**Desktop glue-dispensing machine, three axes**

**Who and why**
- Small factories that assemble taps and fittings lay silicone by hand. Beads vary and joints leak.
- They want a bench machine that one operator loads while it repeats a taught path.

**First job**
- Die-cast tap bodies, 0.85 kg, 168 mm tall, loaded two at a time without tools.
- Each has a 46 mm round upright and a flat arm 46 mm wide and 14 mm thick. The arm's round end is centred 136 mm from the upright's axis.
- The bead runs round a 3 mm deep recess in the top.

**Performance**
- Working range: at least 400 x 350 mm in plan, 90 mm vertically
- Speed: 500 mm/s in plan, 300 mm/s vertically
- Payload: 10 kg of fixture and work; 3 kg of extra tooling beside the glue head
- Bead position repeats within 0.1 mm

**Must fit**
- 300 ml cartridges up to 50.4 x 217.5 mm, nose thread M15 x 1.5, changed by hand. The holder must lose its pressure before it opens.
- Mains 220 V, at most 400 W; shop air 0.5 to 0.7 MPa
- Bench space 900 x 900 mm, height 1000 mm with hoses
- At most 60 kg, for two people to lift

**Safety and surroundings**
- Emergency stop and earthing to IEC 60204-1
- If power fails, a standing head sinks no more than 3 mm
- One shift a day in a workshop at 5 to 40 °C, with dust and glue drips

**Business**
- 300 machines a year
- Factory cost below $1,800, selling price about $3,500

**Our means**
- We assemble, weld, turn, mill, rout, cut and fold sheet, and print prototypes. Local suppliers cast, mould, extrude, grind, plate, anodise, paint and populate circuit boards.

**Design reasoning**

**What a bead round a tap demands**

The bead needs steady motion more than force. I limit every axis to 3.5 m/s², so that the taps can stand in their seats without clamps. The load cases are:
- Table: 10 kg of payload and about 4 kg of plate, saddle and guide blocks. 14 × 3.5 = 49 N.
- Vertical: a filled head of about 3 kg and 3 kg of tooling. 6 × (9.81 + 3.5) = 80 N.
- Cross axis: about 10.6 kg with the vertical axis on board. 10.6 × 3.5 = 37 N.
- Overrun: the loaded table meets its stop at 500 mm/s with the motor still pushing.

**Getting the tip over the work**

1. **The table moves fore and aft under a fixed bridge.** A cantilever arm leaves one side open, but a beam held at one end sags 16 times as much as the same beam resting on two supports (L³/3 against L³/48). A travelling bridge needs guides at both sides and carries all the head's leads with it. The moving table needs one guide and no moving cable.

2. **Strokes are 450 x 400 x 100 mm.** The surplus over the brief lets the head stand aside while the table comes forward for loading. The beam clears the deck by 414 mm. The raised tip is at 418 mm above the bench, 70 mm over the fixture's top, and it goes down to 318 mm.

3. **The frame is bolted aluminium extrusion.** A cast-iron base with 10 mm walls would weigh about 55 kg by itself (33 kg of top, 22 kg of sides), which nearly uses up the 60 kg limit. A welded frame needs machining after welding. At 300 machines a year our own dies pay, because they put slots, ledges and screw ports into the section.

4. **Dowels set the bridge square.** Each column has one pair for the base and one for the beam. In each pair one dowel has a reamed hole and the other a slot 2 mm longer than wide, pointing at that hole. Scatter in the pair's distance then can't bind it.

**Three quick axes for little money**

5. **Belts, not screws.** A ball screw of 10 mm lead would turn at 3000 rpm for 500 mm/s, where a stepper has little torque left. A 20-tooth pulley of 3 mm pitch gives 60 mm a turn, so 500 rpm is enough without a reducer.

6. **One stepper size, no encoders.** A 2 N m motor on a 9.55 mm pitch radius gives about 200 N standing. I allow 100 N at top speed, against 40, 52 and 83 N once about 3 N is added for the motor's own rotor. Servos would add feedback that these loads don't need, and the cost target rules them out. Each axis homes on an optical switch.

7. **The shaft is held at both ends.** Two strands at 110 N pull 220 N on the pulley, and up to 420 N in a stall. A milled bracket carries a bearing beyond it that takes an estimated 70%, which leaves the motor 66 N, or 126 N in a stall, still to be set against its maker's limit.

8. **One profile rail per axis, two blocks each.** With the vertical 6 kg taken at the cartridge's axis, 234 mm ahead of the cross rail's seat, the roll is 59 N × 0.234 m = 14 N m. The carriage's own weight sits closer and adds a few N m, so each block sees about 10 N m. The 15 mm size bears of the order of 100 N m. On the table, 98 N at the edge 239 mm from the rail gives 23 N m. The 15 mm size would carry that too, but I use the 20 mm one there for a stiffer table.

9. **Each axis is an open trough with a cover.** The saddle's ears come out through the gaps beside the cover, so drips miss rail and belt. X and Z share trough, cover and saddle sections. The price is that an open trough twists more than a closed tube.

10. **Stops.** The table's polyurethane bumper should yield about 5.4 mm. 2 × (1.75 J + 200 N × 5.4 mm) / 5.4 mm = 1050 N, so I design for 1100 N. This acts 38 mm above the end block's foot, which is 13 mm thick. Its two M4 screws see about 1100 × 38 / 6.5 / 2 = 3.2 kN each, not far below the 4 kN or so at which a stainless M4 screw yields. Tightening and shear still have to be added; M5 may be needed.

**Glue under pressure, work without clamps**

11. **A turned holder takes the whole cartridge.** Its bore is 50.8 mm. At 0.7 MPa the thinnest wall, about 1 mm at the root of the M54 x 1 thread, carries 0.7 × 25.4 / 1 = 18 MPa. The cap has a 1.2 mm hole that blows off within its first two turns, while about ten threads still hold. A hand valve vents the line first. If it is forgotten, the line's plain 4 mm bore would have (4 / 1.2)² = 11 times the hole's area and keep the holder full, so that the cap could fly off. A one-way restrictor at the regulator's outlet therefore lets in only 5 l/min of free air at 0.7 MPa, where the hole lets out about 85, and it lets air back freely when the hand valve vents. Over a nearly empty cartridge stand 0.4 l, or 0.4 × 7 = 2.8 l of free air to lose. At 85 l/min, and less as the pressure falls, that takes about 5 s, while the ten turns that are left take an estimated 10 s by hand. What still flows in keeps up about 0.005 MPa, which is 12 N on the cap. The price is that a fresh cartridge needs about 8 s to come up to pressure, and a nearly empty one 45 s. We set the restrictor's needle on a flow meter and lock it. Dirt under its check lip would undo all this, so the hand valve still comes first.

12. **A bought suck-back valve sits at the tip.** A valve up at the cartridge would leave a column of silicone to ooze.

13. **The fixture is phenolic laminate with acetal seats.** It has half the density of aluminium, spares the taps' surface and can be routed anew for another job. Two dowels place it on the table.

**Leads, air and stopping**

14. **Electrics lie under two sliding deck panels.** Leads for X and Z rise inside the left column. A 23-link chain takes the head's leads and an 8 mm air tube. Two 6 mm tubes hang in a bight to follow the valve.

15. **The Z motor has a 2 N m power-off brake.** It holds about 200 N against 59 N of weight. The stop button sets the brake and shuts the glue valve at once; X and Y ramp down before a relay cuts the drives. Air stays on, because it holds the glue valve shut.

**How the pieces are made**

- Frame, troughs, covers, saddles: extruded, sawn and drilled in jigs. Rail and block seats have 0.5 mm of stock for milling, because they set the axes' straightness.
- Pulley brackets, stop blocks, clamps: milled 6061, with outlines that standard cutters can follow.
- Table and tool plate: routed from 6061 plate. Fixture plates: routed from laminate, with seats of milled acetal.
- Holder: turned 6061, anodised black.
- Caps, tray, panels, hooks: laser-cut sheet, with a bend only where needed.
- Bought: guides, motors, belts, drivers, supply, valves, chain, switches.

**Building it so that nothing comes from under the base once it stands**

1. Join sides, cross members and front; bolt in the finished Y module.
2. Fit tray and feet. From here the machine stands.
3. Slide the power supply in from behind; fit the other electrics from above.
4. Fit the left column, set the X module on it, then slide on the right column.
5. Build Z on the carriage, pull the leads and close the base.
6. Fit chain, air and head. Make the cartridge clamp fast last, where the tightened glue line has put the holder.
7. Fit table and fixture, test earth and stop, home the axes and lay trial beads.

For service, four screws free the rear panel and the deck slides out. The X belt is set with a key through the right column.

**Against the brief**

- Range: met, 450 x 400 x 100 mm of travel between bumpers. The table itself is 195 mm deep, so deeper work needs a larger one.
- Speed and payload: to be tested. Against the 100 N that I allow, Z has the least in hand: 17 N, before guide friction.
- Repeat within 0.1 mm: to be tested. At 6400 microsteps a turn one step is 0.009 mm, but nothing reports a lost step. On the tap it is missed as drawn: a 46 mm upright has 0.4 mm of play in its seat. The seat must press it to one side, unless the buyer, still to be asked, means the machine alone.
- Two taps, loaded without tools: met. They stand by weight alone, so the acceleration limit must stay.
- Cartridge size and hand change: met. 50.4 x 217.5 mm goes into 50.8 x 218 mm, and 14.5 mm stand out for the hand. Pressure gone before the holder opens: to be tested from behind a screen, at 0.7 MPa with a nearly empty cartridge and the hand valve left open. By the sum in 11 it is gone in about half the time that the cap takes to come off.
- Bench space: met, about 790 x 785 mm of 900 x 900. Height: met, about 880 of 1000 mm at the hose loop.
- Mass: met by estimate, 53 of 60 kg by a tally of the pieces; the 47 kg in the specification is too low. Weigh the first machine.
- Power: to be tested. At its full 350 W of output and about 88% efficiency the supply draws 398 W, which leaves next to nothing in hand. Add up the real loads; past 400 W, the motor current must drop.
- Air: met. The valve works from 0.4 to 0.7 MPa, and the holder's 18 MPa is far below 6061-T6's yield of about 240.
- Taught path: open. The pendant has a socket and a hook, but has still to be drawn.
- Sinking at power failure: to be tested. Free fall for the brake's estimated 20 ms is 2 mm, and stopping 6 kg with the 140 N left over adds about 0.8 mm. That makes 2.8 of 3 mm, so a brake slower than 20 ms must be exchanged.
- IEC 60204-1: to be tested for earth continuity, insulation and stopping. The stop button's yellow background isn't in the model yet.
- Shift duty, dust and 5 to 40 °C: to be tested. In a cold start at 5 °C the drives may sag to about 20.7 V, close to the 20 V that sets the brake. If it trips, the inrush limiter needs less resistance.
- Cost: not costed. Shared sections, steppers, belts and the absence of encoders serve it. Quotes, dies included, must show the $1,800.
- Known weakness: the twisting beam lets the tip sit an estimated 0.1 to 0.3 mm lower at mid-span. It does so each time, so taught heights absorb it.

design.py (build123d, millimetres) builds the pieces and their assembly, and ends with product, the parts list, where each made piece names the folder of its shop programs. Its other words: bodies: what moves as one, the first standing still; joins: how the copies of a body hold; joints: a tree, each at 0 in the pose drawn; stops: copies that meet at the end of a range; loops: pins that close a linkage; couples: gears, screws, belts and cables; cables: drawn only; order: each copy with the way it comes from, and how far; show: about six seconds of the product at work; carries: the load of its use; yearly: how many are made in a year; spec: the ratings, loads, sizes and flows of such a product; drives: what moves each axis; tools: tool points with their payload. Part 1 of 5:

FILE: design.py
"""Desktop three-axis dispensing robot: moving table (Y), fixed bridge (X), cartridge head (Z)."""

from collections import defaultdict
from functools import cache
from math import asin, ceil, cos, degrees, radians, sin, tan
from typing import NamedTuple

from build123d import *


RIGHT, LEFT, REAR, FRONT, UP, DOWN = (1, 0, 0), (-1, 0, 0), (0, 1, 0), (0, -1, 0), (0, 0, 1), (0, 0, -1)
BOTH = (-1, 1)
ON = (Align.CENTER, Align.CENTER, Align.MIN)
UNDER = (Align.CENTER, Align.CENTER, Align.MAX)

# ---------------------------------------------------------------- standards and stock
G18, G14 = 9.73, 13.16  # ISO 228 pipe threads G1/8 and G1/4
PITCH = {3: 0.5, 4: 0.7, 5: 0.8, 6: 1, 8: 1.25, G18: 0.907, G14: 1.337}
CLEARANCE = {3: 3.4, 4: 4.5, 5: 5.5, 6: 6.6, 8: 9}
CAP_HEAD = {3: 5.5, 4: 7, 5: 8.5, 6: 10}
COUNTERBORE, WASHER_THICK = (8, 4.5), 1.6  # for ISO 4762 M4, and of DIN 7349 M4
SHEET, FLAG_SHEET, BRACKET_SHEET, CARRIER_SHEET = 1.52, 0.91, 3.04, 3.42
PRESS, SLIP, REAM_LEAD = -0.02, 0.03, 0.5  # a reamed hole against its ISO 2338 dowel, and how far the drill goes beyond a blind one
DOWEL_RUN = 2  # the second dowel of a pair stands in a slot that is so much longer than wide
EDGE_BREAK, DIE_CORNER = 0.3, 0.4  # the chamfer on cut edges, and the least radius of an extrusion's open edges
SLOT_MOUTH, SLOT_LIP, SLOT_WIDTH, SLOT_DEPTH = 6.4, 2, 11.4, 7.6  # T-slot for M6 slot nuts

# ---------------------------------------------------------------- base
BASE_HALF, BASE_LENGTH, BASE_Z, DECK_Z = 330, 690, 15, 130
SIDE_WIDTH, SIDE_WALL = 26, 2.5
SIDE_X = BASE_HALF - SIDE_WIDTH
OUTER_SLOTS_Z = (31, 114)
INNER_SLOTS_Z = (36, 114)
SIDE_PORTS_Z = (33.5, 114)
DECK_SEAT_Z, TRAY_TOP = DECK_Z - SHEET, BASE_Z + SHEET
LEDGE_Z, LEDGE_SLOT, LEDGE_WIDTH, DECK_LEDGE_Z, FLANGE_TOP = 66, 11, 20, 125, 24.6
CROSS_LEDGE, CROSS_DOWEL, BED_DOWEL = (28, 10.5), 23, (43, 8)
SLOPE_TOP_Y, NOSE_Y, NOSE_TOP, NOSE_BOTTOM, CHIN_Y, CHIN_Z, FRONT_WALL = -18, -60, 92, 56, -47, 21, 3
FRONT_OUTLINE = [(0, DECK_Z), (SLOPE_TOP_Y, DECK_Z), (NOSE_Y, NOSE_TOP), (NOSE_Y, NOSE_BOTTOM),
                 (CHIN_Y, NOSE_BOTTOM), (CHIN_Y, CHIN_Z), (0, CHIN_Z)]
FRONT_PORTS = [(-15, 125), (-55, 89), (-55, 61), (-42, 26), (-4, 46.5), (-4, 103.5)]
SLOPE_MID = ((SLOPE_TOP_Y + NOSE_Y) / 2, (DECK_Z + NOSE_TOP) / 2)
SLOPE_IN = tuple(Vector(0, DECK_Z - NOSE_TOP, NOSE_Y - SLOPE_TOP_Y).normalized())
BUTTONS_X, STOP_X, PANEL_HOLE, LEGEND_THICK = [77 + 50 * k for k in range(4)], 279, 16.5, 1.2
ROCKER_X, ROCKER_Z, ROCKER_WINDOW, ROCKER_CORNER, ROCKER_DEPTH = 255, 38.5, (28, 22), 2.5, 9.5  # window of a KCD4 rocker
CROSS_SIZE, CROSS_WALL, CROSS_HALF, CROSS_Y = 30, 3, SIDE_X - 0.5, (130, 325, 520)
ANGLE_LEG, ANGLE_WALL, ANGLE_LENGTH, ANGLE_HOLE = 30, 3, 20, 22
SEAM_X, SEAM_GAP = 100, 0.4
DECK_X, DECK_WIDTH = (SEAM_X + SIDE_X) / 2, SIDE_X - SEAM_X - 2 * SEAM_GAP
KEEPER_NECK, KEEPER_HEAD, KEEPER_CHAMFER = (8, 3.8), (16, 2), 0.5  # across and high; the heads slide under the deck's ledges
KEEPERS_AT, DECK_EARTH_AT = [(s * 77.5, y) for s in BOTH for y in (70, 345, 620)], (0, 668)
TRAY_FIX_X, TRAY_FIX_Y, FEET_Y = 292, (110, 345, 580), (50, 640)
TRAY_HALF, TRAY_LIP_HALF, TRAY_LIP, TRAY_END, TRAY_NOTCH = SIDE_X - SEAM_GAP, 268, 12, 0.5, 5

# ---------------------------------------------------------------- bridge
COLUMN_THICK, COLUMN_DEPTH, COLUMN_Y, COLUMN_TOP = 27, 108, 634, 636
COLUMN_WALL, COLUMN_OUTER_WALL, COLUMN_END_WALL = 3.5, 4, 7
COLUMN_BOLT, COLUMN_GROOVE, GROOVE_MOUTH = 33, 35, 2
COLUMN_DOWELS, BEAM_DOWEL = [(-42, 99), (42, 50)], (38, 4.5)  # in the inner wall only
BEAM_Z, X_COVER_HALF, X_COVER_FIX = 589, 355, 349
DUCT_Y, DUCT_Z, DUCT_D = 652, (85, 620), 24  # the leads' way through the left column
HOOK_Y, HOOK_Z, HOOK_WIDTH, HOOK_REACH, HOOK_HEIGHT, HOOK_FIX_Z, HOOK_CORNER = 618, 553, 44, 23, 20, 14, 3
TIE_Z = 243

# ---------------------------------------------------------------- belt modules
# A module's own frame: x across, y from the motor's axis toward the idler, z out from its back.
BODY_HALF, BODY_DEPTH, BODY_WALL, BODY_GROOVES, BODY_GROOVE = 45, 49, 4.5, (25.5, 43), 1.2
FLOOR, RAIL_SEAT, SHOULDER = 9, 12, (2, 2.5)  # the rail is pushed against the shoulder beside its seat
BODY_PORTS = [(s * 40, z) for s in BOTH for z in (21, 38)]
COVER_HALF, COVER_SEAT, COVER_FACE, COVER_FIX = 37, 54, 63, 21.5
COVER_INSIDE, COVER_SKIRT, COVER_SLOPE = 60.5, [(35, 56.5), (COVER_HALF, 56.5)], [(COVER_HALF, 58.5), (30, COVER_FACE)]
COVER_GROOVES, COVER_GROOVE_DEPTH = [4.5 * k for k in range(-2, 3)], 0.5
COVER_RIBS, RIB_THICK = [a * COVER_FIX + b * 3.6 for a in BOTH for b in BOTH], 2
EAR_X, EAR_WIDTH, EAR_TOP = 42.5, 9, 67
MOTOR_SIZE, MOTOR_HOLES, MOTOR_PILOT, MOTOR_FLANGE, SHAFT_D = 57, 47.14, 38.1, 5, 8  # NEMA 23
MOTOR_LENGTH, SHAFT_LENGTH = 76, 37  # ordered with the long shaft, which reaches the outer bearing
PILOT_BORE, PILOT_CHAMFER, SEAT_STOCK = 38.2, 0.5, 0.5  # seats are extruded with stock, and milled
BRAKE_D, BRAKE_LENGTH = 54, 30
BELT_X, BELT_Z, BELT_WIDTH, BELT_BACK, BELT_TOOTH, BELT_PITCH = 12, 24, 15, 1.3, 1.17, 3  # HTD 3M
PULLEY_TEETH, PULLEY_R, PULLEY_HUB_Z, SET_SCREW_Z, SHAFT_FLAT = 20, 9.17, 8, 11.5, 3.5
WHEEL_Z, WHEEL_WIDTH, WHEEL_FLANGE, WHEEL_FLANGE_D = 15, 18, 1, 23
BEARING_D, BEARING_WIDTH, BEARING_FLANGE, BEARING_RACE = 14, 4, (15.6, 0.8), 10  # MF148ZZ
BRACKET_X, BRACKET_HALF, BRACKET_POST, BRACKET_CORNER, BRACKET_FIX = (-11.5, 23), 20, 12.5, 8.5, (17.7, 14.5)  # from the motor's axis
IDLER_PIN, IDLER_CORE_D, IDLER_PLAY = (5, 28), 7.6, 0.05
FORK_HALF, FORK_GAP, FORK_TOP, FORK_WEB = 10, (14.5, 33.5), 37.5, (13, 22)  # the saddle passes over fork and bracket
IDLER_BLOCK_HALF, IDLER_BLOCK_Y, IDLER_SLOT_X, IDLER_SLOT_Y, IDLER_TAKE_UP = 20.3, -8, 15.5, 1, 7
IDLER_PLATE, BRACKET_ROOF = FORK_GAP[0] - FLOOR, FORK_TOP - BEARING_WIDTH + BEARING_FLANGE[1]
BELT_SLACK = 6  # how far toward the motor the loose fork is held while the loop goes over the pulley's flange
ANCHOR_LENGTH, ANCHOR_THICK, ANCHOR_Z, ANCHOR_BACK, ANCHOR_FIX = 50, 6, (10.5, 38), 31, 21
ANCHOR_X = BELT_X + PULLEY_R + BELT_BACK
CLAMP_Y, CLAMP_LENGTH, CLAMP_HEIGHT, CLAMP_THICK, CLAMP_FIX = 13.5, 23, 27, 5, 10.5
GROOVE_WIDTH, GROOVE_DEPTH, GROOVE_LENGTH, GROOVES = 1.6, 1.3, 16.6, 7
END_FOOT, END_FIX = 8, 30.5
HOME_END, IDLER_GAP = -15, 12  # the saddle's near end at home, and the idler beyond its far end
SWITCH_X, SWITCH_AHEAD, SWITCH_FIX, LEAD_HOLE = 29, 19, 9, 6.6


class Guide(NamedTuple):
    """A profile rail with its blocks."""
    width: float
    height: float
    screw: int
    grip: float
    block_width: float
    block_length: float
    top: float
    pattern: tuple
    thread: float


class Buffer(NamedTuple):
    """An end stop: its block's thickness, seat and counterbore, the lengths of bumper and post, and the bumper's diameter and height."""
    thick: float
    seat: float
    sunk: float
    bumper: int
    post: int
    d: int
    z: float


HG15 = Guide(15, 15, 4, 9.7, 34, 61.4, 28, (26, 26), 5)  # HGH15CA
HG20 = Guide(20, 17.5, 5, 9, 44, 77.5, 30, (32, 36), 6)  # HGH20CA
RAIL_PITCH = 60
LONG_BUFFER = Buffer(13, 15, 6, 15, 25, 15, 47)  # stops the loaded table from 500 mm/s within 6 mm
SHORT_BUFFER = Buffer(10, 12, 4.5, 6, 35, 10, 44)


class Module:
    """Where the pieces of one axis lie along it."""

    def __init__(self, travel, pose, saddle, saddle_top, guide, buffer):
        self.travel, self.saddle, self.saddle_top = travel, saddle, saddle_top
        self.guide, self.buffer = guide, buffer
        self.saddle_y, self.saddle_span = HOME_END + saddle / 2 + pose, (-saddle / 2, saddle / 2)
        self.anchor_y = saddle / 2 - ANCHOR_BACK
        far = HOME_END + saddle + travel
        self.idler_y = (far + IDLER_GAP) // BELT_PITCH * BELT_PITCH
        self.belt_length = 2 * self.idler_y + PULLEY_TEETH * BELT_PITCH
        self.ends_y = (HOME_END - buffer.bumper - buffer.thick / 2, far + buffer.bumper + buffer.post + buffer.thick / 2)
        self.switch_y = HOME_END + saddle - ANCHOR_BACK - ANCHOR_LENGTH / 2 - SWITCH_AHEAD
        self.rail_x, self.rail_y = -guide.block_width / 2 - 0.5, (HOME_END + far) / 2
        self.rail_length, self.rail_edge = saddle + travel + 4, self.rail_x - guide.width / 2
        self.pad = (self.rail_edge - SHOULDER[0], self.rail_edge + guide.width + 1.5)
        self.block_edge, self.block_top = self.rail_x + guide.block_width / 2, RAIL_SEAT + guide.top
        count = ceil(self.rail_length / RAIL_PITCH)
        self.rail_holes = [(k - (count - 1) / 2) * RAIL_PITCH for k in range(count)]


X_AXIS = Module(travel=450, pose=0, saddle=124, saddle_top=49.5, guide=HG15, buffer=LONG_BUFFER)
Y_AXIS = Module(travel=400, pose=100, saddle=156, saddle_top=55, guide=HG20, buffer=LONG_BUFFER)
Z_AXIS = Module(travel=100, pose=0, saddle=124, saddle_top=49.5, guide=HG15, buffer=SHORT_BUFFER)

HEAD_X, TABLE_Y, Z_MOTOR_Z = -236, 460.5, 735
BED_Z, BED_MID, BED_FIX = LEDGE_Z + CROSS_SIZE, -4, 35.5
Y_COVER_HALF, Y_COVER_TOP, Y_EAR_X, Y_EAR_FIX, TABLE_Z = 60, 160, 68, 40, 165
Y_EAR_CUT, EAR_CORNER = (56.5, 48), 8.5  # the ears are shorter than their saddle
Y_COVER_BAND = (22, 24, 0.4)  # middle, width and depth of the two sunk bands along the cover
Y_CAP_PORTS = {"bed": (45, 138), "cover": (56, 156.5)}
Z_BACK_Y, Z_MOUNT_X = COLUMN_Y - EAR_TOP, 31.3
X_MOTOR_X, Y_MOTOR_Y = HEAD_X - X_AXIS.saddle_y, TABLE_Y + Y_AXIS.saddle_y
BEAM_SPAN = (-BASE_HALF - X_MOTOR_X, BASE_HALF - X_MOTOR_X)
BED_SPAN = (Y_MOTOR_Y - BASE_LENGTH, Y_MOTOR_Y)
Z_SPAN = (Z_AXIS.ends_y[0] - SHORT_BUFFER.thick / 2, Z_AXIS.ends_y[1] + SHORT_BUFFER.thick / 2)
Z_TOP = Z_MOTOR_Z - Z_SPAN[0]

# ---------------------------------------------------------------- head
# The head's own frame: x from its middle, y from the tool plate's front face, z from the bench.
PLATE_HALF, PLATE_THICK, PLATE_Z, PLATE_CORNER = 48, 8, (532, 756), (22, 33)
PLATE_Y = Z_BACK_Y - EAR_TOP - PLATE_THICK
EAR_ROWS = [22 * (k - 2.5) for k in range(6)]
EAR_DOWELS = [(s * EAR_X, s * 44) for s in BOTH]
VALVE_PLATE_HALF, VALVE_PLATE_THICK, VALVE_PLATE_Z, VALVE_FIX_X, VALVE_FIX_Z = 26, 12, (507, 573), 18.5, (542, 562)
VALVE_Y, VALVE_HALF, VALVE_FRONT, VALVE_Z, VALVE_PORTS_Z = -34, 13, -12, (488, 527, 595), (556, 586)
VALVE_STROKE, VALVE_SEAT_Z, PISTON_Z = 2, 498, (561, 581)
TIP_Z, GLUE_Z = (418, 465), 511
HOLDER_Y, HOLDER_D, TUBE_Z, BEAD_D, BEAD_HEIGHT = -104, 55, (557, 768), 58, 2
HOLDER_BORE, CAP_THREAD, CAP_THREAD_LENGTH, BASE_THREAD, BASE_SPIGOT = 50.8, 54, 16, 52, 8  # M54 x 1 and M52 x 1
CAP_D, CAP_Z, CAP_ROOF, CAP_SKIRT_BORE = 57.5, (750, 788), 5, 55.3
VENT_D, VENT_DROP = 1.2, 2.3  # blows off within the cap's first two turns, while ten still hold
# The holder takes 300 ml cartridges up to 50.4 x 217.5. Their end stands above the tube, to be turned out by hand.
CARTRIDGE_D, CARTRIDGE_BORE, CARTRIDGE_LENGTH, NOSE_LENGTH = 49.5, 47, 215, 18
CAP_RING, BASE_RING, ADAPTER_RING, NOSE_RING = (51, 1.5), (50, 1.5), (20, 2), (15, 2.5)  # O-rings, bore and cord
SQUEEZED = 0.8  # share of its cord that each O-ring keeps when metal meets metal
BASE_FLANGE, ADAPTER_HEX, ADAPTER_HEIGHT, BONDED_THICK = 6, 24, 13, 2
ADAPTER_THREAD, ADAPTER_STUB, NOSE_THREAD, NOSE_DEPTH, GLUE_BORE = 22, 12, 15, 18, 8  # cartridge nose M15 x 1.5
ADAPTER_COLLAR = (13.5, 1.5)  # centres the bonded washer
NIPPLE_THREAD, NIPPLE_ENGAGED = 10, 7  # R1/4: 3 are left at each end to draw it tight and upright
FEED_SIZE = (22, 24, 36)
FEED_TOP = TUBE_Z[0] - BASE_FLANGE - ADAPTER_HEIGHT - BONDED_THICK
GRIP_HALF, GRIP_THICK, GRIP_Z, GRIP_CAP, GRIP_GAP, GRIP_SCREW_X, GRIP_FIX_X = 38.5, 12, 665, 33, 1, 33, 20
GRIP_FLOAT, FOOT_HALF, FOOT_DEPTH, FOOT_SLOTS, FOOT_SLOT = 3, 36, 24, (30, -13), (10.5, 5.5)  # the clamp shifts 3 fore and aft and 0.75 aside
FOOT_Z = GRIP_Z - GRIP_THICK

# ---------------------------------------------------------------- air and drag chain
AIR_REACH, AIR_WIDTH, AIR_DROP, AIR_FIX, AIR_NECK, NECK_LENGTH, AIR_EYE = 26, 42, 25, (10, -16), 30, 10, 30.5
AIR_UNIT_Z, AIR_BODY, REGULATOR_AT, REGULATOR_BODY = 187, 38, (521.5, 745), 34
SOLENOID_AT, SOLENOID_FIX, SOLENOID_HEIGHT, SOLENOID_HALF = (16, -7), [(-10, 9.5), (10, 9.5)], 21, 13.5
SOLENOID_PORTS = [(-7.5, -SOLENOID_HALF, 13.5), (7.5, -SOLENOID_HALF, 11), (0, SOLENOID_HALF, 12)]
Y_FITTING_AT, SHUT_OFF_LENGTH, HOSE_PAIR_PITCH = (-299, 615, 807), 50, 6.2
# The bight between the two lower ties stands forward, and gives the slack for the whole stroke of Z.
HOSE_PAIR = [  # the glue valve's two tubes hang side by side: body, middle, heading, and whether they are tied there
    ("carriage", (-223, 475, 784), (-1, -9, -3), True), ("carriage", (-231, 437, 756), (2, -7, -7), False),
    ("carriage", (-191, 396, 701), (6, -6, -6), True), ("head", (-128, 330, 663), (4, 0, -7), False), ("head", (-165, 400, 614), (-5, 8, -2), True)]
LINK_PITCH, LINK_R, LINK_HALF, LINK_INSIDE, LINK_BEND = 33.3, 11.5, 18, 12.5, 42
CHAIN_Y, CHAIN_END_X, CHAIN_FIX, CHAIN_TAB, LYING_LINKS = 629.5, 45, (16, 26), (-5, 36), 9
CHAIN_GRIP = (5, 23.2, 8)  # length and window of the strain relief on each end bracket
CHAIN_RISE = [3, 38, 73, 112, 144, 163, 171, 173, 174, 176, 177, 178, 178]  # headings of the links that leave the beam

# ---------------------------------------------------------------- table and fixture
# The fixture's own frame: x and y from the table's middle, z from the bench.
TABLE_HALF, TABLE_DEPTH, TABLE_THICK = 220, 195, 10
FLOOR_THICK, WALL_THICK, WALL_HEIGHT, TOP_THICK, TOP_DEPTH = 8, 12, 155, 10, 100
EDGE_Y = TABLE_DEPTH / 2
FLOOR_Z = TABLE_Z + TABLE_THICK
WALL_Z = FLOOR_Z + FLOOR_THICK
TOP_Z = WALL_Z + WALL_HEIGHT
BACK_Y = EDGE_Y - WALL_THICK
STATION_X, WORK_D, NOTCH_WIDTH, WORK_Y, WORK_TOP, WORK_RECESS = 145, 46, 46.4, -73.5, 343, 3
BACK_SCREWS_X, END_SCREWS_Y = [80 * k for k in range(-2, 3)], (8, 76)
NEST_HALF, NEST_LIP, NEST_DEPTH, NEST_THICK, NEST_DROP, NEST_OPENING, NEST_FIX = 41, 6, 35, 8, 13, 52, (33.5, 21)
NEST_RELIEF, NEST_BAR, NEST_CORNER = (38, 2), 0.8, 10
NEST_LEAD, NOTCH_LEAD = (NEST_OPENING - NOTCH_WIDTH) / 2, 1.5  # slopes that lead the work into its seat
LOCATOR_SIZE, LOCATOR_TOP, LOCATOR_FIX = (48, 14, 33), 329, 14

# ---------------------------------------------------------------- electrics
# All of it stands under the two deck panels, with its screws between the cross members, and comes out from above.
SUPPLY_AT, SUPPLY_SIZE, SUPPLY_FIX, CARRIER_SIZE, CARRIER_FIX = (198, 480), (115, 215, 30), (50, 150), (140, 170), (128, 150)
DRIVERS_X, DRIVER_Y, DRIVER_SIZE, DRIVER_FIX, DRIVER_TOP = {"Z": -243, "X": -195, "Y": -147}, 422, (34, 118, 75.5), 56, 86  # DM542, on edge
DRIVER_PLUGS = {"signal": -28, "supply": 10, "motor": 30}
RELAY_AT, RELAY_FIX, FUSES_AT, FUSES_FIX, FUSE_TAB = (200, 178), 31, (200, 270), 37, (26, 15)
FUSES_X, FUSE_SEAT, FUSE_BLADE = {"Z": -21, "X": -7, "Y": 7, "board": 21}, 22, (0.64, 5.2, 6.5)  # ISO 8820-3 blade fuses
EARTH_STUDS = {name: (140 + 25 * k, 635) for k, name in enumerate(("left deck", "front", "right deck", "rear panel", "inlet", "supply"))}
FRONT_EARTH, REAR_EARTH = (215, 0, 46), (205, SHEET, 40)
LUG_LENGTH, LUG_THICK, LOCK_WASHER, SPRING_WASHER = 16, 1, 0.5, 0.9
BOARD_AT, BOARD_SIZE, BOARD_FIX, BOARD_THICK, STANDOFF = (-198, 227.5), (140, 150), (130, 140), 1.6, 10


class Series(NamedTuple):
    """A family of keyed plugs: the socket's pitch, what it is longer than its poles, its depth and height, and the plug's top."""
    name: str
    pitch: float
    ends: float
    depth: float
    height: float
    top: float


XH, VH, SOCKET_WALL = Series("Board", 2.5, 2.4, 5.75, 7, 8.5), Series("Power", 3.96, 1.9, 9.7, 10.9, 16.5), 0.8  # JST
VH_PIN_HOLE, VH_PEG_HOLE, VH_PEG = 1.7, 1.45, (-1.5, 3.4)
BOARD_PORTS = {  # x, y, family and poles; only the three drives, and the three home switches, share a kind
    **{f"{axis} drive": (x - BOARD_AT[0], 62, XH, 6) for axis, x in DRIVERS_X.items()},
    "X home": (-59, 44, XH, 3), "Z home": (-59, 26, XH, 3), "Y home": (59, 44, XH, 3), "pendant": (59, 24, XH, 4), "fan": (59, 10, XH, 2),
    "buttons": (-40, -66, XH, 8), "stop": (-8, -66, XH, 5), "supply": (59, -6, VH, 2), "relay": (36, -64, VH, 3), "head": (-56, -6, VH, 4)}
REAR_Z, FAN_X, FAN_FIX, FAN_THICK, SOCKET_X, INLET_X, INLET_WINDOW, INLET_FIX = 75, 120, 50, 15, 185, 245, (28, 34), 20
GRILLE_WIDTH, GRILLE = 4, [(REAR_Z + 6.5 * (row - 3.5), length) for row, length in enumerate((28, 44, 52, 56, 56, 52, 44, 28))]  # the fan's slots


# ================================================================ holes
class Holes(NamedTuple):
    """Like holes: where their mouths lie, the way in, and the depth of the full diameter or of the thread."""
    points: list
    along: tuple
    d: float
    depth: float
    through: bool = True
    tap: float = 0
    sink: float = 0
    bore: tuple = None
    reamed: bool = False

    @property
    def drilled(self):
        return self.depth + (0 if self.through else 3 * PITCH[self.tap] if self.tap else REAM_LEAD * self.reamed)

    @property
    def drill_d(self):
        """What the drill makes, ahead of a reamer; over 13, drills come in half millimetres."""
        return self.d if not self.reamed else round(self.d - 0.2, 1) if self.d < 13 else round(self.d) - 0.5

    def seats(self, lift=0):
        """A place at each mouth, lifted out of the hole by so much, with z pointing out."""
        out = -Vector(self.along)
        across = RIGHT if abs(out.X) < 0.5 else REAR
        return [Plane(Vector(point) + out * lift, x_dir=across, z_dir=out).location for point in self.points]

    def exits(self, lift=0):
        """The same at the far end of each hole."""
        return [seat * Rot(180, 0, 0) for seat in self.seats(-self.depth - lift)]


def clear(size, depth, along, points):
    return Holes(points, along, CLEARANCE[size], depth)


def countersunk(size, depth, along, points):
    return Holes(points, along, CLEARANCE[size], depth, sink=round(2.24 * size, 1))


def counterbored(depth, along, points):
    return Holes(points, along, CLEARANCE[4], depth, bore=COUNTERBORE)


def tapped(size, depth, along, points, through=False):
    return Holes(points, along, round(size - PITCH[size], 1), depth, through, tap=size)


def dowelled(size, fit, depth, along, points, through=False):
    return Holes(points, along, round(size + fit, 2), depth, through, reamed=True)


def broken(holes):
    """The same holes, with the edge of each mouth broken."""
    return holes._replace(sink=round((holes.bore[0] if holes.bore else holes.tap or holes.d) + 2 * EDGE_BREAK, 1))


class DowelPair(NamedTuple):
    """The seats of two dowels in a wall: a reamed hole, and a slot that points at it and takes up the scatter of their distance."""
    hole: Holes
    slot: tuple

    @property
    def length(self):
        return self.hole.d + DOWEL_RUN

    @property
    def run(self):
        return Vector(self.slot) - Vector(self.hole.points[0])


def dowel_pair(size, wall, along, first, second):
    return DowelPair(dowelled(size, SLIP, wall, along, [first], True), second)


def corners(pitches, x=0, y=0, z=0):
    return [(x + a * pitches[0] / 2, y + b * pitches[1] / 2, z) for a in BOTH for b in BOTH]


def floor_holes(axis):
    """The holes that every module has in its floor"""
    return {
        "rail": tapped(axis.guide.screw, RAIL_SEAT, DOWN, [(axis.rail_x, axis.rail_y + y, RAIL_SEAT) for y in axis.rail_holes], True),
        "motor": tapped(4, RAIL_SEAT, UP, corners((MOTOR_HOLES, MOTOR_HOLES), BELT_X), True),
        "ends": tapped(4, FLOOR, UP, [(s * END_FIX, y, 0) for s in BOTH for y in axis.ends_y], True),
        "idler": tapped(4, FLOOR, DOWN, [(BELT_X + s * IDLER_SLOT_X, axis.idler_y + IDLER_SLOT_Y, FLOOR) for s in BOTH], True),
        "bracket": tapped(4, FLOOR, DOWN, [(BELT_X + BRACKET_FIX[0], s * BRACKET_FIX[1], FLOOR) for s in BOTH], True),
        "switch": tapped(3, FLOOR, DOWN, [(SWITCH_X, axis.switch_y + s * SWITCH_FIX, FLOOR) for s in BOTH], True),
        "lead": Holes([(SWITCH_X, axis.switch_y, 0)], UP, LEAD_HOLE, FLOOR)}


def saddle_holes(axis, **ears):
    """The holes of a saddle, about its middle"""
    top = axis.saddle_top
    blocks = [point for s in BOTH for point in corners(axis.guide.pattern, axis.rail_x, s * axis.saddle / 4, top)]
    anchor = [(ANCHOR_X + ANCHOR_THICK / 2, axis.anchor_y + s * ANCHOR_FIX, top) for s in BOTH]
    return {"blocks": clear(axis.guide.screw, top - axis.block_top, DOWN, blocks),
            "anchor": clear(3, top - ANCHOR_Z[1], DOWN, anchor), **ears}


def end_holes(buffer):
    """The holes of an end block; those of Z carry its cover too"""
    face = buffer.thick / 2
    holes = {"feet": clear(4, END_FOOT, DOWN, [(s * END_FIX, 0, FLOOR + END_FOOT) for s in BOTH]),
             "bumper": tapped(4, buffer.thick, FRONT, [(0, face, buffer.z)], True),
             "tension": Holes([(BELT_X, face, BELT_Z)], FRONT, CLEARANCE[4], buffer.thick, bore=(COUNTERBORE[0], buffer.sunk))}
    if buffer is SHORT_BUFFER:
        holes["cover"] = tapped(4, 9, DOWN, [(s * COVER_FIX, 0, COVER_SEAT) for s in BOTH])
    return holes


def port_holes(span):
    return {"near ports": tapped(5, 12, REAR, [(x, span[0], z) for x, z in BODY_PORTS]),
            "far ports": tapped(5, 12, FRONT, [(x, span[1], z) for x, z in BODY_PORTS])}


def cap_ports(which):
    x, z = Y_CAP_PORTS[which]
    return {"rear cap": tapped(3, 8, REAR, [(BED_MID + s * x, BED_SPAN[0], z - BED_Z) for s in BOTH]),
            "front cap": tapped(3, 8, FRONT, [(BED_MID + s * x, BED_SPAN[1], z - BED_Z) for s in BOTH])}


def chain_reach(headings):
    return (sum(LINK_PITCH * cos(radians(h)) for h in headings), sum(LINK_PITCH * sin(radians(h)) for h in headings))


CHAIN_Z = (BEAM_Z + BODY_HALF + LINK_R, Z_TOP + BRACKET_SHEET + LINK_R)
LAST_RISE = CHAIN_Z[1] - CHAIN_Z[0] - chain_reach(CHAIN_RISE)[1]
HEADINGS = [0] * LYING_LINKS + CHAIN_RISE + [180 - degrees(asin(LAST_RISE / LINK_PITCH))]
CHAIN_START_X = HEAD_X + CHAIN_END_X - chain_reach(HEADINGS)[0]

SIDE_HOLES = {
    "keys": Holes([(-LEDGE_SLOT, y, DECK_SEAT_Z) for y in CROSS_Y], DOWN, 12, DECK_SEAT_Z - DECK_LEDGE_Z),
    "tray": tapped(4, FLANGE_TOP - TRAY_TOP, UP, [(TRAY_FIX_X - SIDE_X, y, TRAY_TOP) for y in TRAY_FIX_Y], True),
    "feet": tapped(8, FLANGE_TOP - TRAY_TOP, UP, [(TRAY_FIX_X - SIDE_X, y, TRAY_TOP) for y in FEET_Y], True),
    "cross dowels": dowelled(4, PRESS, CROSS_LEDGE[1], DOWN, [(-CROSS_DOWEL, y, LEDGE_Z) for y in CROSS_Y[::2]], True),
    "column dowels": dowelled(6, PRESS, SIDE_WIDTH, LEFT, [(SIDE_WIDTH, COLUMN_Y + y, z) for y, z in COLUMN_DOWELS], True),
    "rear": tapped(4, 10, FRONT, [(SIDE_WIDTH / 2, BASE_LENGTH, z) for z in SIDE_PORTS_Z])}
LEFT_SIDE_HOLES = {name: holes._replace(points=[(-x, y, z) for x, y, z in holes.points], along=(-holes.along[0], *holes.along[1:]))
                   for name, holes in SIDE_HOLES.items()}
SIDE_DUCT = Holes([(0, DUCT_Y, DUCT_Z[0])], LEFT, DUCT_D, SIDE_WIDTH)
FRONT_HOLES = {
    "buttons": Holes([(x, *SLOPE_MID) for x in BUTTONS_X], SLOPE_IN, PANEL_HOLE, FRONT_WALL),
    "stop": Holes([(STOP_X, *SLOPE_MID)], SLOPE_IN, PANEL_HOLE, FRONT_WALL),
    "earth": tapped(4, 10, FRONT, [FRONT_EARTH], True),
    "left": tapped(3, 8, RIGHT, [(-BASE_HALF, y, z) for y, z in FRONT_PORTS]),
    "right": tapped(3, 8, LEFT, [(BASE_HALF, y, z) for y, z in FRONT_PORTS])}
CROSS_HOLES = {
    "end keys": Holes([(s * (SIDE_X - LEDGE_SLOT), 0, CROSS_SIZE) for s in BOTH], DOWN, 12, CROSS_WALL),
    "ends": clear(6, CROSS_WALL, DOWN, [(s * (SIDE_X - LEDGE_SLOT), 0, CROSS_WALL) for s in BOTH]),
    "end dowels": dowelled(4, SLIP, CROSS_WALL, UP, [(s * (SIDE_X - CROSS_DOWEL), 0, 0) for s in BOTH], True),
    "bed keys": Holes([(s * BED_FIX, 0, 0) for s in BOTH], UP, 12, CROSS_WALL),
    "bed": clear(6, CROSS_WALL, UP, [(s * BED_FIX, 0, CROSS_SIZE - CROSS_WALL) for s in BOTH])}
CROSS_DOWEL_SEATS = dowel_pair(4, CROSS_WALL, DOWN, *[(s * BED_DOWEL[0], BED_DOWEL[1], CROSS_SIZE) for s in BOTH])  # for the Y bed
ANGLE_HOLES = {"first": clear(6, ANGLE_WALL, FRONT, [(ANGLE_HOLE, ANGLE_WALL, 0)]),
               "second": clear(6, ANGLE_WALL, LEFT, [(ANGLE_WALL, ANGLE_HOLE, 0)])}
COLUMN_CAP_FIX = (15, COLUMN_DEPTH - COLUMN_END_WALL)


def column_holes(side):
    """The holes of the left (-1) or right (1) column, about its middle. Screw heads bear on the inner wall."""
    inward, outer, seat = (-side, 0, 0), side * COLUMN_THICK / 2, side * (COLUMN_WALL - COLUMN_THICK / 2)
    base = [(s * COLUMN_BOLT, z) for s in BOTH for z in OUTER_SLOTS_Z]
    beam = [(-z, BEAM_Z + x) for x, z in BODY_PORTS]
    holes = {"base keys": broken(Holes([(outer, *p) for p in base], inward, 11, COLUMN_OUTER_WALL)),
             "base": clear(6, COLUMN_WALL, inward, [(seat, *p) for p in base]),
             "beam keys": broken(Holes([(outer, *p) for p in beam], inward, 9, COLUMN_OUTER_WALL)),
             "beam": clear(5, COLUMN_WALL, inward, [(seat, *p) for p in beam]),
             "cover": tapped(4, COLUMN_END_WALL, REAR, [(side * (X_COVER_FIX - BASE_HALF) - outer, -COLUMN_DEPTH / 2, BEAM_Z + s * COVER_FIX) for s in BOTH], True),
             "cap": tapped(3, 8, DOWN, corners(COLUMN_CAP_FIX, z=COLUMN_TOP))}
    if side > 0:
        holes["hook"] = tapped(4, COLUMN_OUTER_WALL, inward, [(outer, HOOK_Y - COLUMN_Y + y, HOOK_Z + z) for _, y, z in HOOK_HOLES.points], True)
        holes["tension"] = Holes([(outer, -BELT_Z, BEAM_Z - BELT_X)], inward, 5, COLUMN_THICK)  # for the key that sets the X belt
    else:
        holes["air"] = tapped(4, COLUMN_OUTER_WALL, inward, [(outer, s * AIR_FIX[0], AIR_UNIT_Z + AIR_FIX[1]) for s in BOTH], True)
        holes["duct"] = Holes([(-outer, DUCT_Y - COLUMN_Y, z) for z in DUCT_Z], LEFT, DUCT_D, COLUMN_WALL)
    return holes


def column_dowel_seats(side):
    """In a column's inner wall, for the base and for the beam"""
    outward, inner, depth = (side, 0, 0), -side * COLUMN_THICK / 2, COLUMN_WALL + 0.5  # on through the corner radius of the cell
    return [dowel_pair(6, depth, outward, *[(inner, *p) for p in COLUMN_DOWELS[::-1]]),
            dowel_pair(4, depth, outward, *[(inner, -BEAM_DOWEL[1], BEAM_Z + s * BEAM_DOWEL[0]) for s in BOTH])]


HOOK_HOLES = clear(4, SHEET, LEFT, [(SHEET, s * 10.5, HOOK_FIX_Z) for s in BOTH])
AIR_HOLES = clear(4, BRACKET_SHEET, RIGHT, [(AIR_REACH - BRACKET_SHEET, s * AIR_FIX[0], AIR_FIX[1]) for s in BOTH])
BEAM_HOLES = {**floor_holes(X_AXIS), **port_holes(BEAM_SPAN),
              **{f"{end} dowels": dowelled(4, PRESS, 8.5, way, [(s * BEAM_DOWEL[0], y, BEAM_DOWEL[1]) for s in BOTH])
                 for end, way, y in zip(("near", "far"), (REAR, FRONT), BEAM_SPAN)},
              "chain": tapped(4, 7, RIGHT, [(-BODY_HALF, round(CHAIN_START_X - X_MOTOR_X - x, 1), COLUMN_Y - CHAIN_Y) for x in CHAIN_FIX])}
Z_BODY_HOLES = {**floor_holes(Z_AXIS), **port_holes(Z_SPAN),
                "mount": counterbored(FLOOR, DOWN, corners((2 * Z_MOUNT_X, 2 * EAR_X), y=Z_MOTOR_Z - BEAM_Z, z=FLOOR)),
                "dowels": dowelled(4, SLIP, FLOOR, DOWN, [(0, Z_MOTOR_Z - BEAM_Z + s * EAR_X, FLOOR) for s in BOTH], True),
                "air": tapped(4, 6, LEFT, [(BODY_HALF, Z_MOTOR_Z - REGULATOR_AT[1] + s * AIR_FIX[0], Z_BACK_Y - REGULATOR_AT[0] + AIR_FIX[1]) for s in BOTH], True)}
BED_HOLES = {**floor_holes(Y_AXIS), **cap_ports("bed"),
             "dowels": dowelled(4, PRESS, 6, UP, [(BED_MID + s * BED_DOWEL[0], Y_MOTOR_Y - CROSS_Y[k] - BED_DOWEL[1], 0) for s, k in ((1, 0), (1, 2), (-1, 2))]),
             "cross": tapped(6, FLOOR, UP, [(BED_MID + s * BED_FIX, Y_MOTOR_Y - y, 0) for s in BOTH for y in CROSS_Y], True)}
Y_COVER_HOLES = cap_ports("cover")
X_COVER_HOLES = clear(4, 2.5, DOWN, corners((2 * COVER_FIX, 2 * X_COVER_FIX), z=COVER_FACE))
Z_COVER_HOLES = clear(4, 2.5, DOWN, [(s * COVER_FIX, y, COVER_FACE) for s in BOTH for y in Z_AXIS.ends_y])
X_SADDLE_HOLES = saddle_holes(X_AXIS, ears=tapped(4, 10, DOWN, corners((2 * EAR_X, 2 * Z_MOUNT_X), z=EAR_TOP)),
                              dowels=dowelled(4, PRESS, 7, DOWN, [(s * EAR_X, 0, EAR_TOP) for s in BOTH]))
Z_SADDLE_HOLES = saddle_holes(Z_AXIS, ears=tapped(4, 10, DOWN, [(s * EAR_X, y, EAR_TOP) for s in BOTH for y in EAR_ROWS]),
                              dowels=dowelled(4, PRESS, 8, DOWN, [(*p, EAR_TOP) for p in EAR_DOWELS]))
Y_SADDLE_HOLES = saddle_holes(Y_AXIS, ears=tapped(5, 12, DOWN, corners((2 * Y_EAR_X, 2 * Y_EAR_FIX), BED_MID, z=TABLE_Z - BED_Z)))
IDLER_BLOCK_HOLES = {
    "pin": dowelled(IDLER_PIN[0], PRESS, FORK_TOP - FLOOR, DOWN, [(0, 0, FORK_TOP)], True),
    "tension": tapped(4, FORK_WEB[1] - FORK_WEB[0], FRONT, [(0, FORK_WEB[1], BELT_Z)], True)}
BRACKET_HOLES = {
    "seat": dowelled(BEARING_D, PRESS / 2, FORK_TOP - BRACKET_ROOF, UP, [(0, 0, BRACKET_ROOF)], True),
    "feet": counterbored(FORK_TOP - FLOOR, DOWN, [(BRACKET_FIX[0], s * BRACKET_FIX[1], FORK_TOP) for s in BOTH])}
ANCHOR_HOLES = {
    "clamps": clear(3, ANCHOR_THICK, LEFT, [(ANCHOR_THICK, a * CLAMP_Y, BELT_Z + b * CLAMP_FIX) for a in BOTH for b in BOTH]),
    "saddle": tapped(3, 9, DOWN, [(ANCHOR_THICK / 2, s * ANCHOR_FIX, ANCHOR_Z[1]) for s in BOTH])}
CLAMP_HOLES = tapped(3, CLAMP_THICK, DOWN, [(0, s * CLAMP_FIX, 0) for s in BOTH], True)
TOP_PLATE_HOLES = {
    "solenoid": tapped(3, BRACKET_SHEET, DOWN, [(SOLENOID_AT[0] + x, SOLENOID_AT[1] + y, BRACKET_SHEET) for x, y in SOLENOID_FIX], True),
    "chain": clear(4, BRACKET_SHEET, DOWN, [(CHAIN_END_X - x, CHAIN_Y - Z_BACK_Y, BRACKET_SHEET) for x in CHAIN_FIX])}
PLATE_HOLES = {
    "ears": broken(counterbored(PLATE_THICK, REAR, [(s * EAR_X, 0, Z_MOTOR_Z - Z_AXIS.saddle_y - y) for y in EAR_ROWS for s in BOTH])),
    "valve": tapped(4, PLATE_THICK, REAR, [(s * VALVE_FIX_X, 0, z) for s in BOTH for z in VALVE_FIX_Z], True),
    "spare": tapped(5, PLATE_THICK, REAR, [(s * 8, 0, 628) for s in BOTH], True),
    "dowels": dowelled(4, SLIP, 4.5, FRONT, [(-x, PLATE_THICK, Z_MOTOR_Z - Z_AXIS.saddle_y - y) for x, y in EAR_DOWELS]),
    "clamp": counterbored(PLATE_THICK, FRONT, [(s * GRIP_FIX_X, PLATE_THICK, FOOT_Z) for s in BOTH])}
VALVE_PLATE_HOLES = {
    "plate": counterbored(VALVE_PLATE_THICK, REAR, [(s * VALVE_FIX_X, -VALVE_PLATE_THICK, z) for s in BOTH for z in VALVE_FIX_Z]),
    "valve": counterbored(VALVE_PLATE_THICK, FRONT, [(0, 0, z) for z in VALVE_FIX_Z])}
GRIP_HOLES = {"cap": tapped(4, 12, REAR, [(s * GRIP_SCREW_X, GRIP_GAP, 0) for s in BOTH]),
              "foot": tapped(4, 8, UP, [(s * FOOT_SLOTS[0], FOOT_SLOTS[1] - HOLDER_Y, -GRIP_THICK / 2) for s in BOTH])}
FOOT_HOLES = tapped(4, 10, FRONT, [(s * GRIP_FIX_X, 0, 0) for s in BOTH])
GRIP_CAP_HOLES = counterbored(GRIP_CAP - GRIP_GAP, REAR, [(s * GRIP_SCREW_X, -GRIP_CAP, 0) for s in BOTH])
FEED_HOLES = {
    "outlet": tapped(G14, 10, FRONT, [(0, FEED_SIZE[1] / 2, GLUE_Z - FEED_TOP)]),
    "inlet": tapped(G14, 11, DOWN, [(0, 0, 0)]),
    "passage": Holes([(0, 0, 0)], DOWN, GLUE_BORE, FEED_TOP - GLUE_Z, through=False)}
BACK_SCREWS = [(x, EDGE_Y - WALL_THICK / 2) for x in BACK_SCREWS_X]
WALL_SCREWS = BACK_SCREWS + [(s * (TABLE_HALF - WALL_THICK / 2), y) for s in BOTH for y in END_SCREWS_Y]
FLOOR_SCREWS = [(s * x, y) for s in BOTH for x, y in ((60, -83.5), (201, -83.5), (60, 79.5))]
NEST_SCREWS = [(a * STATION_X + b * NEST_FIX[0], NEST_FIX[1] - EDGE_Y) for a in BOTH for b in BOTH]
DOWELS, DOWEL_SLOT = [(s * (TABLE_HALF - 7), 42) for s in BOTH], (8, 6.05)  # the fixture has a hole for one and a slot for the other
LOCATOR_Z = LOCATOR_TOP - LOCATOR_SIZE[2] / 2
TABLE_HOLES = {
    "saddle": countersunk(5, TABLE_THICK, DOWN, corners((2 * Y_EAR_X, 2 * Y_EAR_FIX), z=TABLE_THICK)),
    "fixture": tapped(5, TABLE_THICK, DOWN, [(*p, TABLE_THICK) for p in FLOOR_SCREWS], True),
    "nests": Holes([(*p, TABLE_THICK) for p in NEST_SCREWS], DOWN, 6, 1.5, through=False),  # room for the screws' tips
    "dowels": Holes([(*p, TABLE_THICK) for p in DOWELS], DOWN, 5.98, TABLE_THICK, reamed=True)}
FIXTURE_FLOOR_HOLES = {
    "table": countersunk(5, FLOOR_THICK, DOWN, [(*p, FLOOR_THICK) for p in FLOOR_SCREWS]),
    "nests": tapped(4, FLOOR_THICK, DOWN, [(*p, FLOOR_THICK) for p in NEST_SCREWS], True),
    "spare": tapped(4, FLOOR_THICK, DOWN, [(a * STATION_X + b * 15, -35, FLOOR_THICK) for a in BOTH for b in BOTH], True),
    "dowels": Holes([(*DOWELS[0], FLOOR_THICK)], DOWN, 6.03, FLOOR_THICK, reamed=True),
    "walls": countersunk(4, FLOOR_THICK, UP, [(*p, 0) for p in WALL_SCREWS])}
FIXTURE_TOP_HOLES = countersunk(4, TOP_THICK, DOWN, [(*p, TOP_THICK) for p in WALL_SCREWS])
FIXTURE_BACK_HOLES = {
    "top": tapped(4, 14, DOWN, [(*p, WALL_HEIGHT) for p in BACK_SCREWS]),
    "floor": tapped(4, 14, UP, [(*p, 0) for p in BACK_SCREWS]),
    "locators": countersunk(4, WALL_THICK, FRONT, [(a * STATION_X + b * LOCATOR_FIX, EDGE_Y, LOCATOR_Z - WALL_Z) for a in BOTH for b in BOTH])}
FIXTURE_END_HOLES = {"top": tapped(4, 14, DOWN, [(0, y, WALL_HEIGHT) for y in END_SCREWS_Y]),
                     "floor": tapped(4, 14, UP, [(0, y, 0) for y in END_SCREWS_Y])}
NEST_HOLES = clear(4, NEST_THICK, DOWN, [(s * NEST_FIX[0], NEST_FIX[1], NEST_THICK) for s in BOTH])
LOCATOR_HOLES = tapped(4, 9, FRONT, [(s * LOCATOR_FIX, 0, 0) for s in BOTH])

TRAY_HOLES = {
    "sides": clear(4, SHEET, UP, [(s * TRAY_FIX_X, y, 0) for s in BOTH for y in TRAY_FIX_Y]),
    "feet": clear(8, SHEET, UP, [(s * TRAY_FIX_X, y, 0) for s in BOTH for y in FEET_Y]),
    "supply": Holes(corners(SUPPLY_FIX, *SUPPLY_AT), UP, 10, SHEET),  # room for the heads under the supply's carrier
    "nuts": Holes([(x, DRIVER_Y + s * DRIVER_FIX, 0) for x in DRIVERS_X.values() for s in BOTH]
                  + [(x + s * fix, y, 0) for (x, y), fix in ((RELAY_AT, RELAY_FIX), (FUSES_AT, FUSES_FIX)) for s in BOTH], UP, 5.4, SHEET),
    "carrier": Holes(corners(CARRIER_FIX, *SUPPLY_AT), UP, 5.4, SHEET),
    "board": Holes(corners(BOARD_FIX, *BOARD_AT) + [(*BOARD_AT, 0)], UP, 4.2, SHEET),
    "earth": Holes([(*p, 0) for p in EARTH_STUDS.values()], UP, 4, SHEET)}
CARRIER_HOLES = {"supply": clear(4, CARRIER_SHEET, UP, corners(SUPPLY_FIX)),
                 "tray": clear(4, CARRIER_SHEET, DOWN, corners(CARRIER_FIX, z=CARRIER_SHEET))}
REAR_HOLES = {
    "sides": clear(4, SHEET, FRONT, [(s * (BASE_HALF - SIDE_WIDTH / 2), SHEET, z) for s in BOTH for z in SIDE_PORTS_Z]),
    "fan": clear(4, SHEET, FRONT, [(x, SHEET, z) for x, z, _ in corners((FAN_FIX, FAN_FIX), FAN_X, REAR_Z)]),
    "inlet": clear(3, SHEET, FRONT, [(INLET_X + s * INLET_FIX, SHEET, REAR_Z) for s in BOTH]),
    "earth": Holes([REAR_EARTH], FRONT, 4, SHEET),
    "socket": Holes([(SOCKET_X, SHEET, REAR_Z)], FRONT, PANEL_HOLE, SHEET)}


# ================================================================ features that many pieces share
def half_section(*points):
    """A sketch to revolve about z, from (radius, z) points."""
    with BuildSketch(Plane.XZ) as half:
        Polygon(*points, align=None)
    return half.sketch


def hole_form(holes):
    """The room that drill, tap and counterbore leave, with its mouth at the origin."""
    r = holes.drill_d / 2
    with BuildPart() as form:
        Cylinder((holes.tap or holes.d) / 2, holes.depth + 0.01 * holes.through, align=UNDER)
        if not holes.through:
            revolve(half_section((0, 0), (0, -holes.drilled - r * tan(radians(31))), (r, -holes.drilled), (r, 0)), Axis.Z)
        if holes.sink:
            Cone(r, holes.sink / 2, holes.sink / 2 - r, align=UNDER)
        if holes.bore:
            Cylinder(holes.bore[0] / 2, holes.bore[1], align=UNDER)
    return form.part


def drill(*sets):
    """Cuts sets of holes in the piece that is being built."""
    for holes in sets:
        form = hole_form(holes)
        add([seat * form for seat in holes.seats()], mode=Mode.SUBTRACT)


def seat_dowels(*pairs):
    """Cuts the hole and the slot of each pair in the piece that is being built."""
    for pair in pairs:
        drill(pair.hole)
        with BuildSketch(Plane(pair.slot, x_dir=pair.run, z_dir=pair.hole.along)) as slot:
            SlotOverall(pair.length, pair.hole.d)
        extrude(slot.sketch, pair.hole.depth, mode=Mode.SUBTRACT)


def block(x, y, z, mode=Mode.ADD):
    """A box between two values of each of x, y and z."""
    add(Solid.make_box(x[1] - x[0], y[1] - y[0], z[1] - z[0], Plane((x[0], y[0], z[0]))), mode=mode)


def rod(d, start, way, length, mode=Mode.ADD):
    """A cylinder from a point along a direction."""
    add(Solid.make_cylinder(d / 2, length, Plane(start, z_dir=way)), mode=mode)


def hexagon(flats, z=0):
    with BuildSketch(Plane.XY.offset(z)) as sketch:
        RegularPolygon(flats / 2, 6, major_radius=False)
    return sketch.sketch


def strip(x, y, mode=Mode.ADD):
    """A rectangle between two values of x and of y in the sketch that is being drawn."""
    Polygon((x[0], y[0]), (x[1], y[0]), (x[1], y[1]), (x[0], y[1]), align=None, mode=mode)


def both_halves(points, x=0, y=0):
    """An outline from its right half, shifted by x and y."""
    return [(x + a, y + b) for a, b in points] + [(x - a, y + b) for a, b in reversed(points)]


def t_slot():
    """A T-slot whose mouth lies at the origin and opens to +y."""
    with BuildSketch() as slot:
        strip((-SLOT_MOUTH / 2, SLOT_MOUTH / 2), (-SLOT_LIP, 0))
        strip((-SLOT_WIDTH / 2, SLOT_WIDTH / 2), (-SLOT_DEPTH, -SLOT_LIP))
    return slot.sketch


def round_tips(section, points):
    """Gives the die's least radius to these corners of the section that is being drawn."""
    fillet([section.vertices().sort_by_distance(point)[0] for point in points], DIE_CORNER)


def extrude_y(section, span):
    """Extrudes a section in (x, z) between two values of y."""
    extrude(Plane.XZ.offset(-span[0]) * section, span[1] - span[0], dir=REAR)


def bent_angle(leg_x, leg_y, thick):
    """Sheet bent square, inside radius one thickness; the outer faces lie on +x and +y."""
    with BuildSketch() as section:
        strip((0, leg_x), (0, thick))
        strip((0, thick), (0, leg_y))
        fillet(section.vertices().sort_by_distance((thick, thick))[0], thick)
        fillet(section.vertices().sort_by_distance((0, 0))[0], 2 * thick)
    return section.sketch


# ================================================================ base
def side_section():
    """The base's side, x outward from its inner face."""
    slot = t_slot()
    with BuildSketch() as section:
        strip((0, SIDE_WIDTH), (BASE_Z, DECK_Z))
        fillet(section.vertices().group_by(Axis.X)[-1], 1.5)
        strip((-LEDGE_WIDTH, 0), (DECK_LEDGE_Z, DECK_SEAT_Z))  # ledges for deck, cross members and tray
        strip((-CROSS_LEDGE[0], 0), (LEDGE_Z - CROSS_LEDGE[1], LEDGE_Z))
        strip((-22, 0), (TRAY_TOP, FLANGE_TOP))
        for cell in ((18, 22.5), (44.5, 62), (65, 105.5)):
            strip((SIDE_WALL, SIDE_WIDTH - SIDE_WALL), cell, Mode.SUBTRACT)
        with Locations((12, DECK_Z), (-LEDGE_SLOT, LEDGE_Z),
                       *[Location((SIDE_WIDTH, z), -90) for z in OUTER_SLOTS_Z], *[Location((0, z), 90) for z in INNER_SLOTS_Z]):
            add(slot, mode=Mode.SUBTRACT)
        with Locations([(SIDE_WIDTH / 2, z) for z in SIDE_PORTS_Z]):
            Circle(SIDE_HOLES["rear"].d / 2, mode=Mode.SUBTRACT)
    return section.sketch


@cache
def make_right_side():
    with BuildPart() as side:
        extrude_y(side_section(), (0, BASE_LENGTH))
        drill(*SIDE_HOLES.values())
    return side.part


def make_left_side():
    right = make_right_side()
    with BuildPart() as side:
        mirror(right, Plane.YZ)
        drill(SIDE_DUCT)
    return side.part


def front_section():
    """The sloping front in (y, z), open to the rear between two slotted flanges."""
    slot = t_slot()
    with BuildSketch() as room:
        Polygon(*FRONT_OUTLINE, align=None)
        offset(amount=-FRONT_WALL, kind=Kind.INTERSECTION)
    with BuildSketch() as section:
        Polygon(*FRONT_OUTLINE, align=None)
        fillet(section.vertices().filter_by(lambda v: v.X < -1), 1)
        add(room.sketch, mode=Mode.SUBTRACT)
        strip((-FRONT_WALL, 0), (50, 100), Mode.SUBTRACT)
        strip((-10, 0), (100, DECK_Z))
        strip((-10, 0), (CHIN_Z, 50))
        strip((-19, -10), (121.5, DECK_Z - 2))
        with Locations(FRONT_PORTS[1:4]):
            Circle(3.7)
        with Locations([Location((0, z), -90) for z in INNER_SLOTS_Z]):
            add(slot, mode=Mode.SUBTRACT)
    return section.sketch


def rocker_window():
    """The cutter runs out into each corner, under the bezel, so that the switch's square body goes in"""
    with BuildSketch() as window:
        Rectangle(*ROCKER_WINDOW)
        with GridLocations(*[size - 1.4 * ROCKER_CORNER for size in ROCKER_WINDOW], 2, 2):
            Circle(ROCKER_CORNER)
    return window.sketch


def make_front_member():
    window = Plane.XZ.offset(-CHIN_Y) * Pos(ROCKER_X, ROCKER_Z) * rocker_window()
    with BuildPart() as member:
        extrude(Plane.YZ * front_section(), BASE_HALF, both=True)
        extrude(window, ROCKER_DEPTH, dir=REAR, mode=Mode.SUBTRACT)
        drill(*FRONT_HOLES.values())
    return member.part


def make_corner_cap():
    with BuildPart() as cap:
        with BuildSketch() as outline:
            Polygon(*FRONT_OUTLINE, align=None)
            fillet(outline.vertices(), 1)
            with Locations(FRONT_PORTS):
                Circle(CLEARANCE[3] / 2, mode=Mode.SUBTRACT)
        extrude(amount=SHEET)
    return cap.part


def make_cross_member():
    with BuildPart() as member:
        with BuildSketch(Plane.YZ):
            with Locations((0, CROSS_SIZE / 2)):
                Rectangle(CROSS_SIZE, CROSS_SIZE)
                Rectangle(CROSS_SIZE - 2 * CROSS_WALL, CROSS_SIZE - 2 * CROSS_WALL, mode=Mode.SUBTRACT)
        extrude(amount=CROSS_HALF, both=True)
        drill(*CROSS_HOLES.values())
        seat_dowels(CROSS_DOWEL_SEATS)
    return member.part


def make_corner_bracket():
    with BuildPart() as bracket:
        with BuildSketch():
            strip((0, ANGLE_LEG), (0, ANGLE_WALL))
            strip((0, ANGLE_WALL), (0, ANGLE_LEG))
        extrude(amount=ANGLE_LENGTH / 2, both=True)
        drill(*ANGLE_HOLES.values())
    return bracket.part


def make_deck_panel():
    with BuildPart() as panel:
        with BuildSketch() as outline:
            strip((-DECK_WIDTH / 2, DECK_WIDTH / 2), (SEAM_GAP, BASE_LENGTH - SEAM_GAP))
            fillet(outline.vertices(), 1)
            with Locations(*KEEPERS_AT, DECK_EARTH_AT):
                Circle(2, mode=Mode.SUBTRACT)  # for M4 studs that lie flush under the paint
        extrude(amount=SHEET)
    return panel.part


def make_deck_keeper():
    with BuildPart() as keeper:
        rod(KEEPER_HEAD[0], (0, 0, KEEPER_NECK[1]), UP, KEEPER_HEAD[1])
        chamfer(keeper.edges().group_by(Axis.Z)[0], KEEPER_CHAMFER)
        Cylinder(KEEPER_NECK[0] / 2, KEEPER_NECK[1], align=ON)
        Hole(CLEARANCE[4] / 2)
    return keeper.part


def tray_vents():
    with BuildSketch() as vents:
        with Locations((-170, 100), (170, 100)):
            with GridLocations(10, 0, 12, 1):
                SlotOverall(70, 4, rotation=90)
    return vents.sketch


def make_tray():
    lip = Pos(TRAY_END, 0) * bent_angle(10, TRAY_LIP, SHEET)
    with BuildPart() as tray:
        extrude(Plane.YZ * lip, TRAY_LIP_HALF, both=True)
        mirror(about=Plane.XZ.offset(-BASE_LENGTH / 2))
        block((-TRAY_HALF, TRAY_HALF), (TRAY_NOTCH, BASE_LENGTH - TRAY_NOTCH), (0, SHEET))
        extrude(tray_vents(), SHEET, mode=Mode.SUBTRACT)
        drill(*TRAY_HOLES.values())
    return tray.part


def make_supply_carrier():  # M4 x 6 screws pass through it and go 2.6 into the supply, whose maker allows 3
    with BuildPart() as carrier:
        with BuildSketch():
            RectangleRounded(*CARRIER_SIZE, 4)
        extrude(amount=CARRIER_SHEET)
        drill(*CARRIER_HOLES.values())
    return carrier.part


def make_rear_panel():
    with BuildPart() as panel:
        with BuildSketch(Plane.XZ) as outline:
            strip((-BASE_HALF, BASE_HALF), (BASE_Z, DECK_Z))
            fillet(outline.vertices(), 1.5)
            with Locations((INLET_X, REAR_Z)):
                RectangleRounded(*INLET_WINDOW, 1, mode=Mode.SUBTRACT)
            for z, length in GRILLE:
                with Locations((FAN_X, z)):
                    SlotOverall(length, GRILLE_WIDTH, mode=Mode.SUBTRACT)
        extrude(amount=-SHEET)
        drill(*REAR_HOLES.values())
    return panel.part


# ================================================================ bridge
def column_section(side):
    with BuildSketch() as section:
        RectangleRounded(COLUMN_THICK, COLUMN_DEPTH, 1.5)
        cell = COLUMN_DEPTH / 2 - COLUMN_END_WALL - COLUMN_WALL / 2
        with Locations([(side * (COLUMN_WALL - COLUMN_OUTER_WALL) / 2, s * (cell + COLUMN_WALL) / 2) for s in BOTH]):
            RectangleRounded(COLUMN_THICK - COLUMN_WALL - COLUMN_OUTER_WALL, cell, 1.5, mode=Mode.SUBTRACT)
        with GridLocations(COLUMN_THICK, 2 * COLUMN_GROOVE, 2, 2):
            Rectangle(1.6, GROOVE_MOUTH, mode=Mode.SUBTRACT)
        round_tips(section, [(a * COLUMN_THICK / 2, b * COLUMN_GROOVE + c * GROOVE_MOUTH / 2) for a in BOTH for b in BOTH for c in BOTH])
    return section.sketch
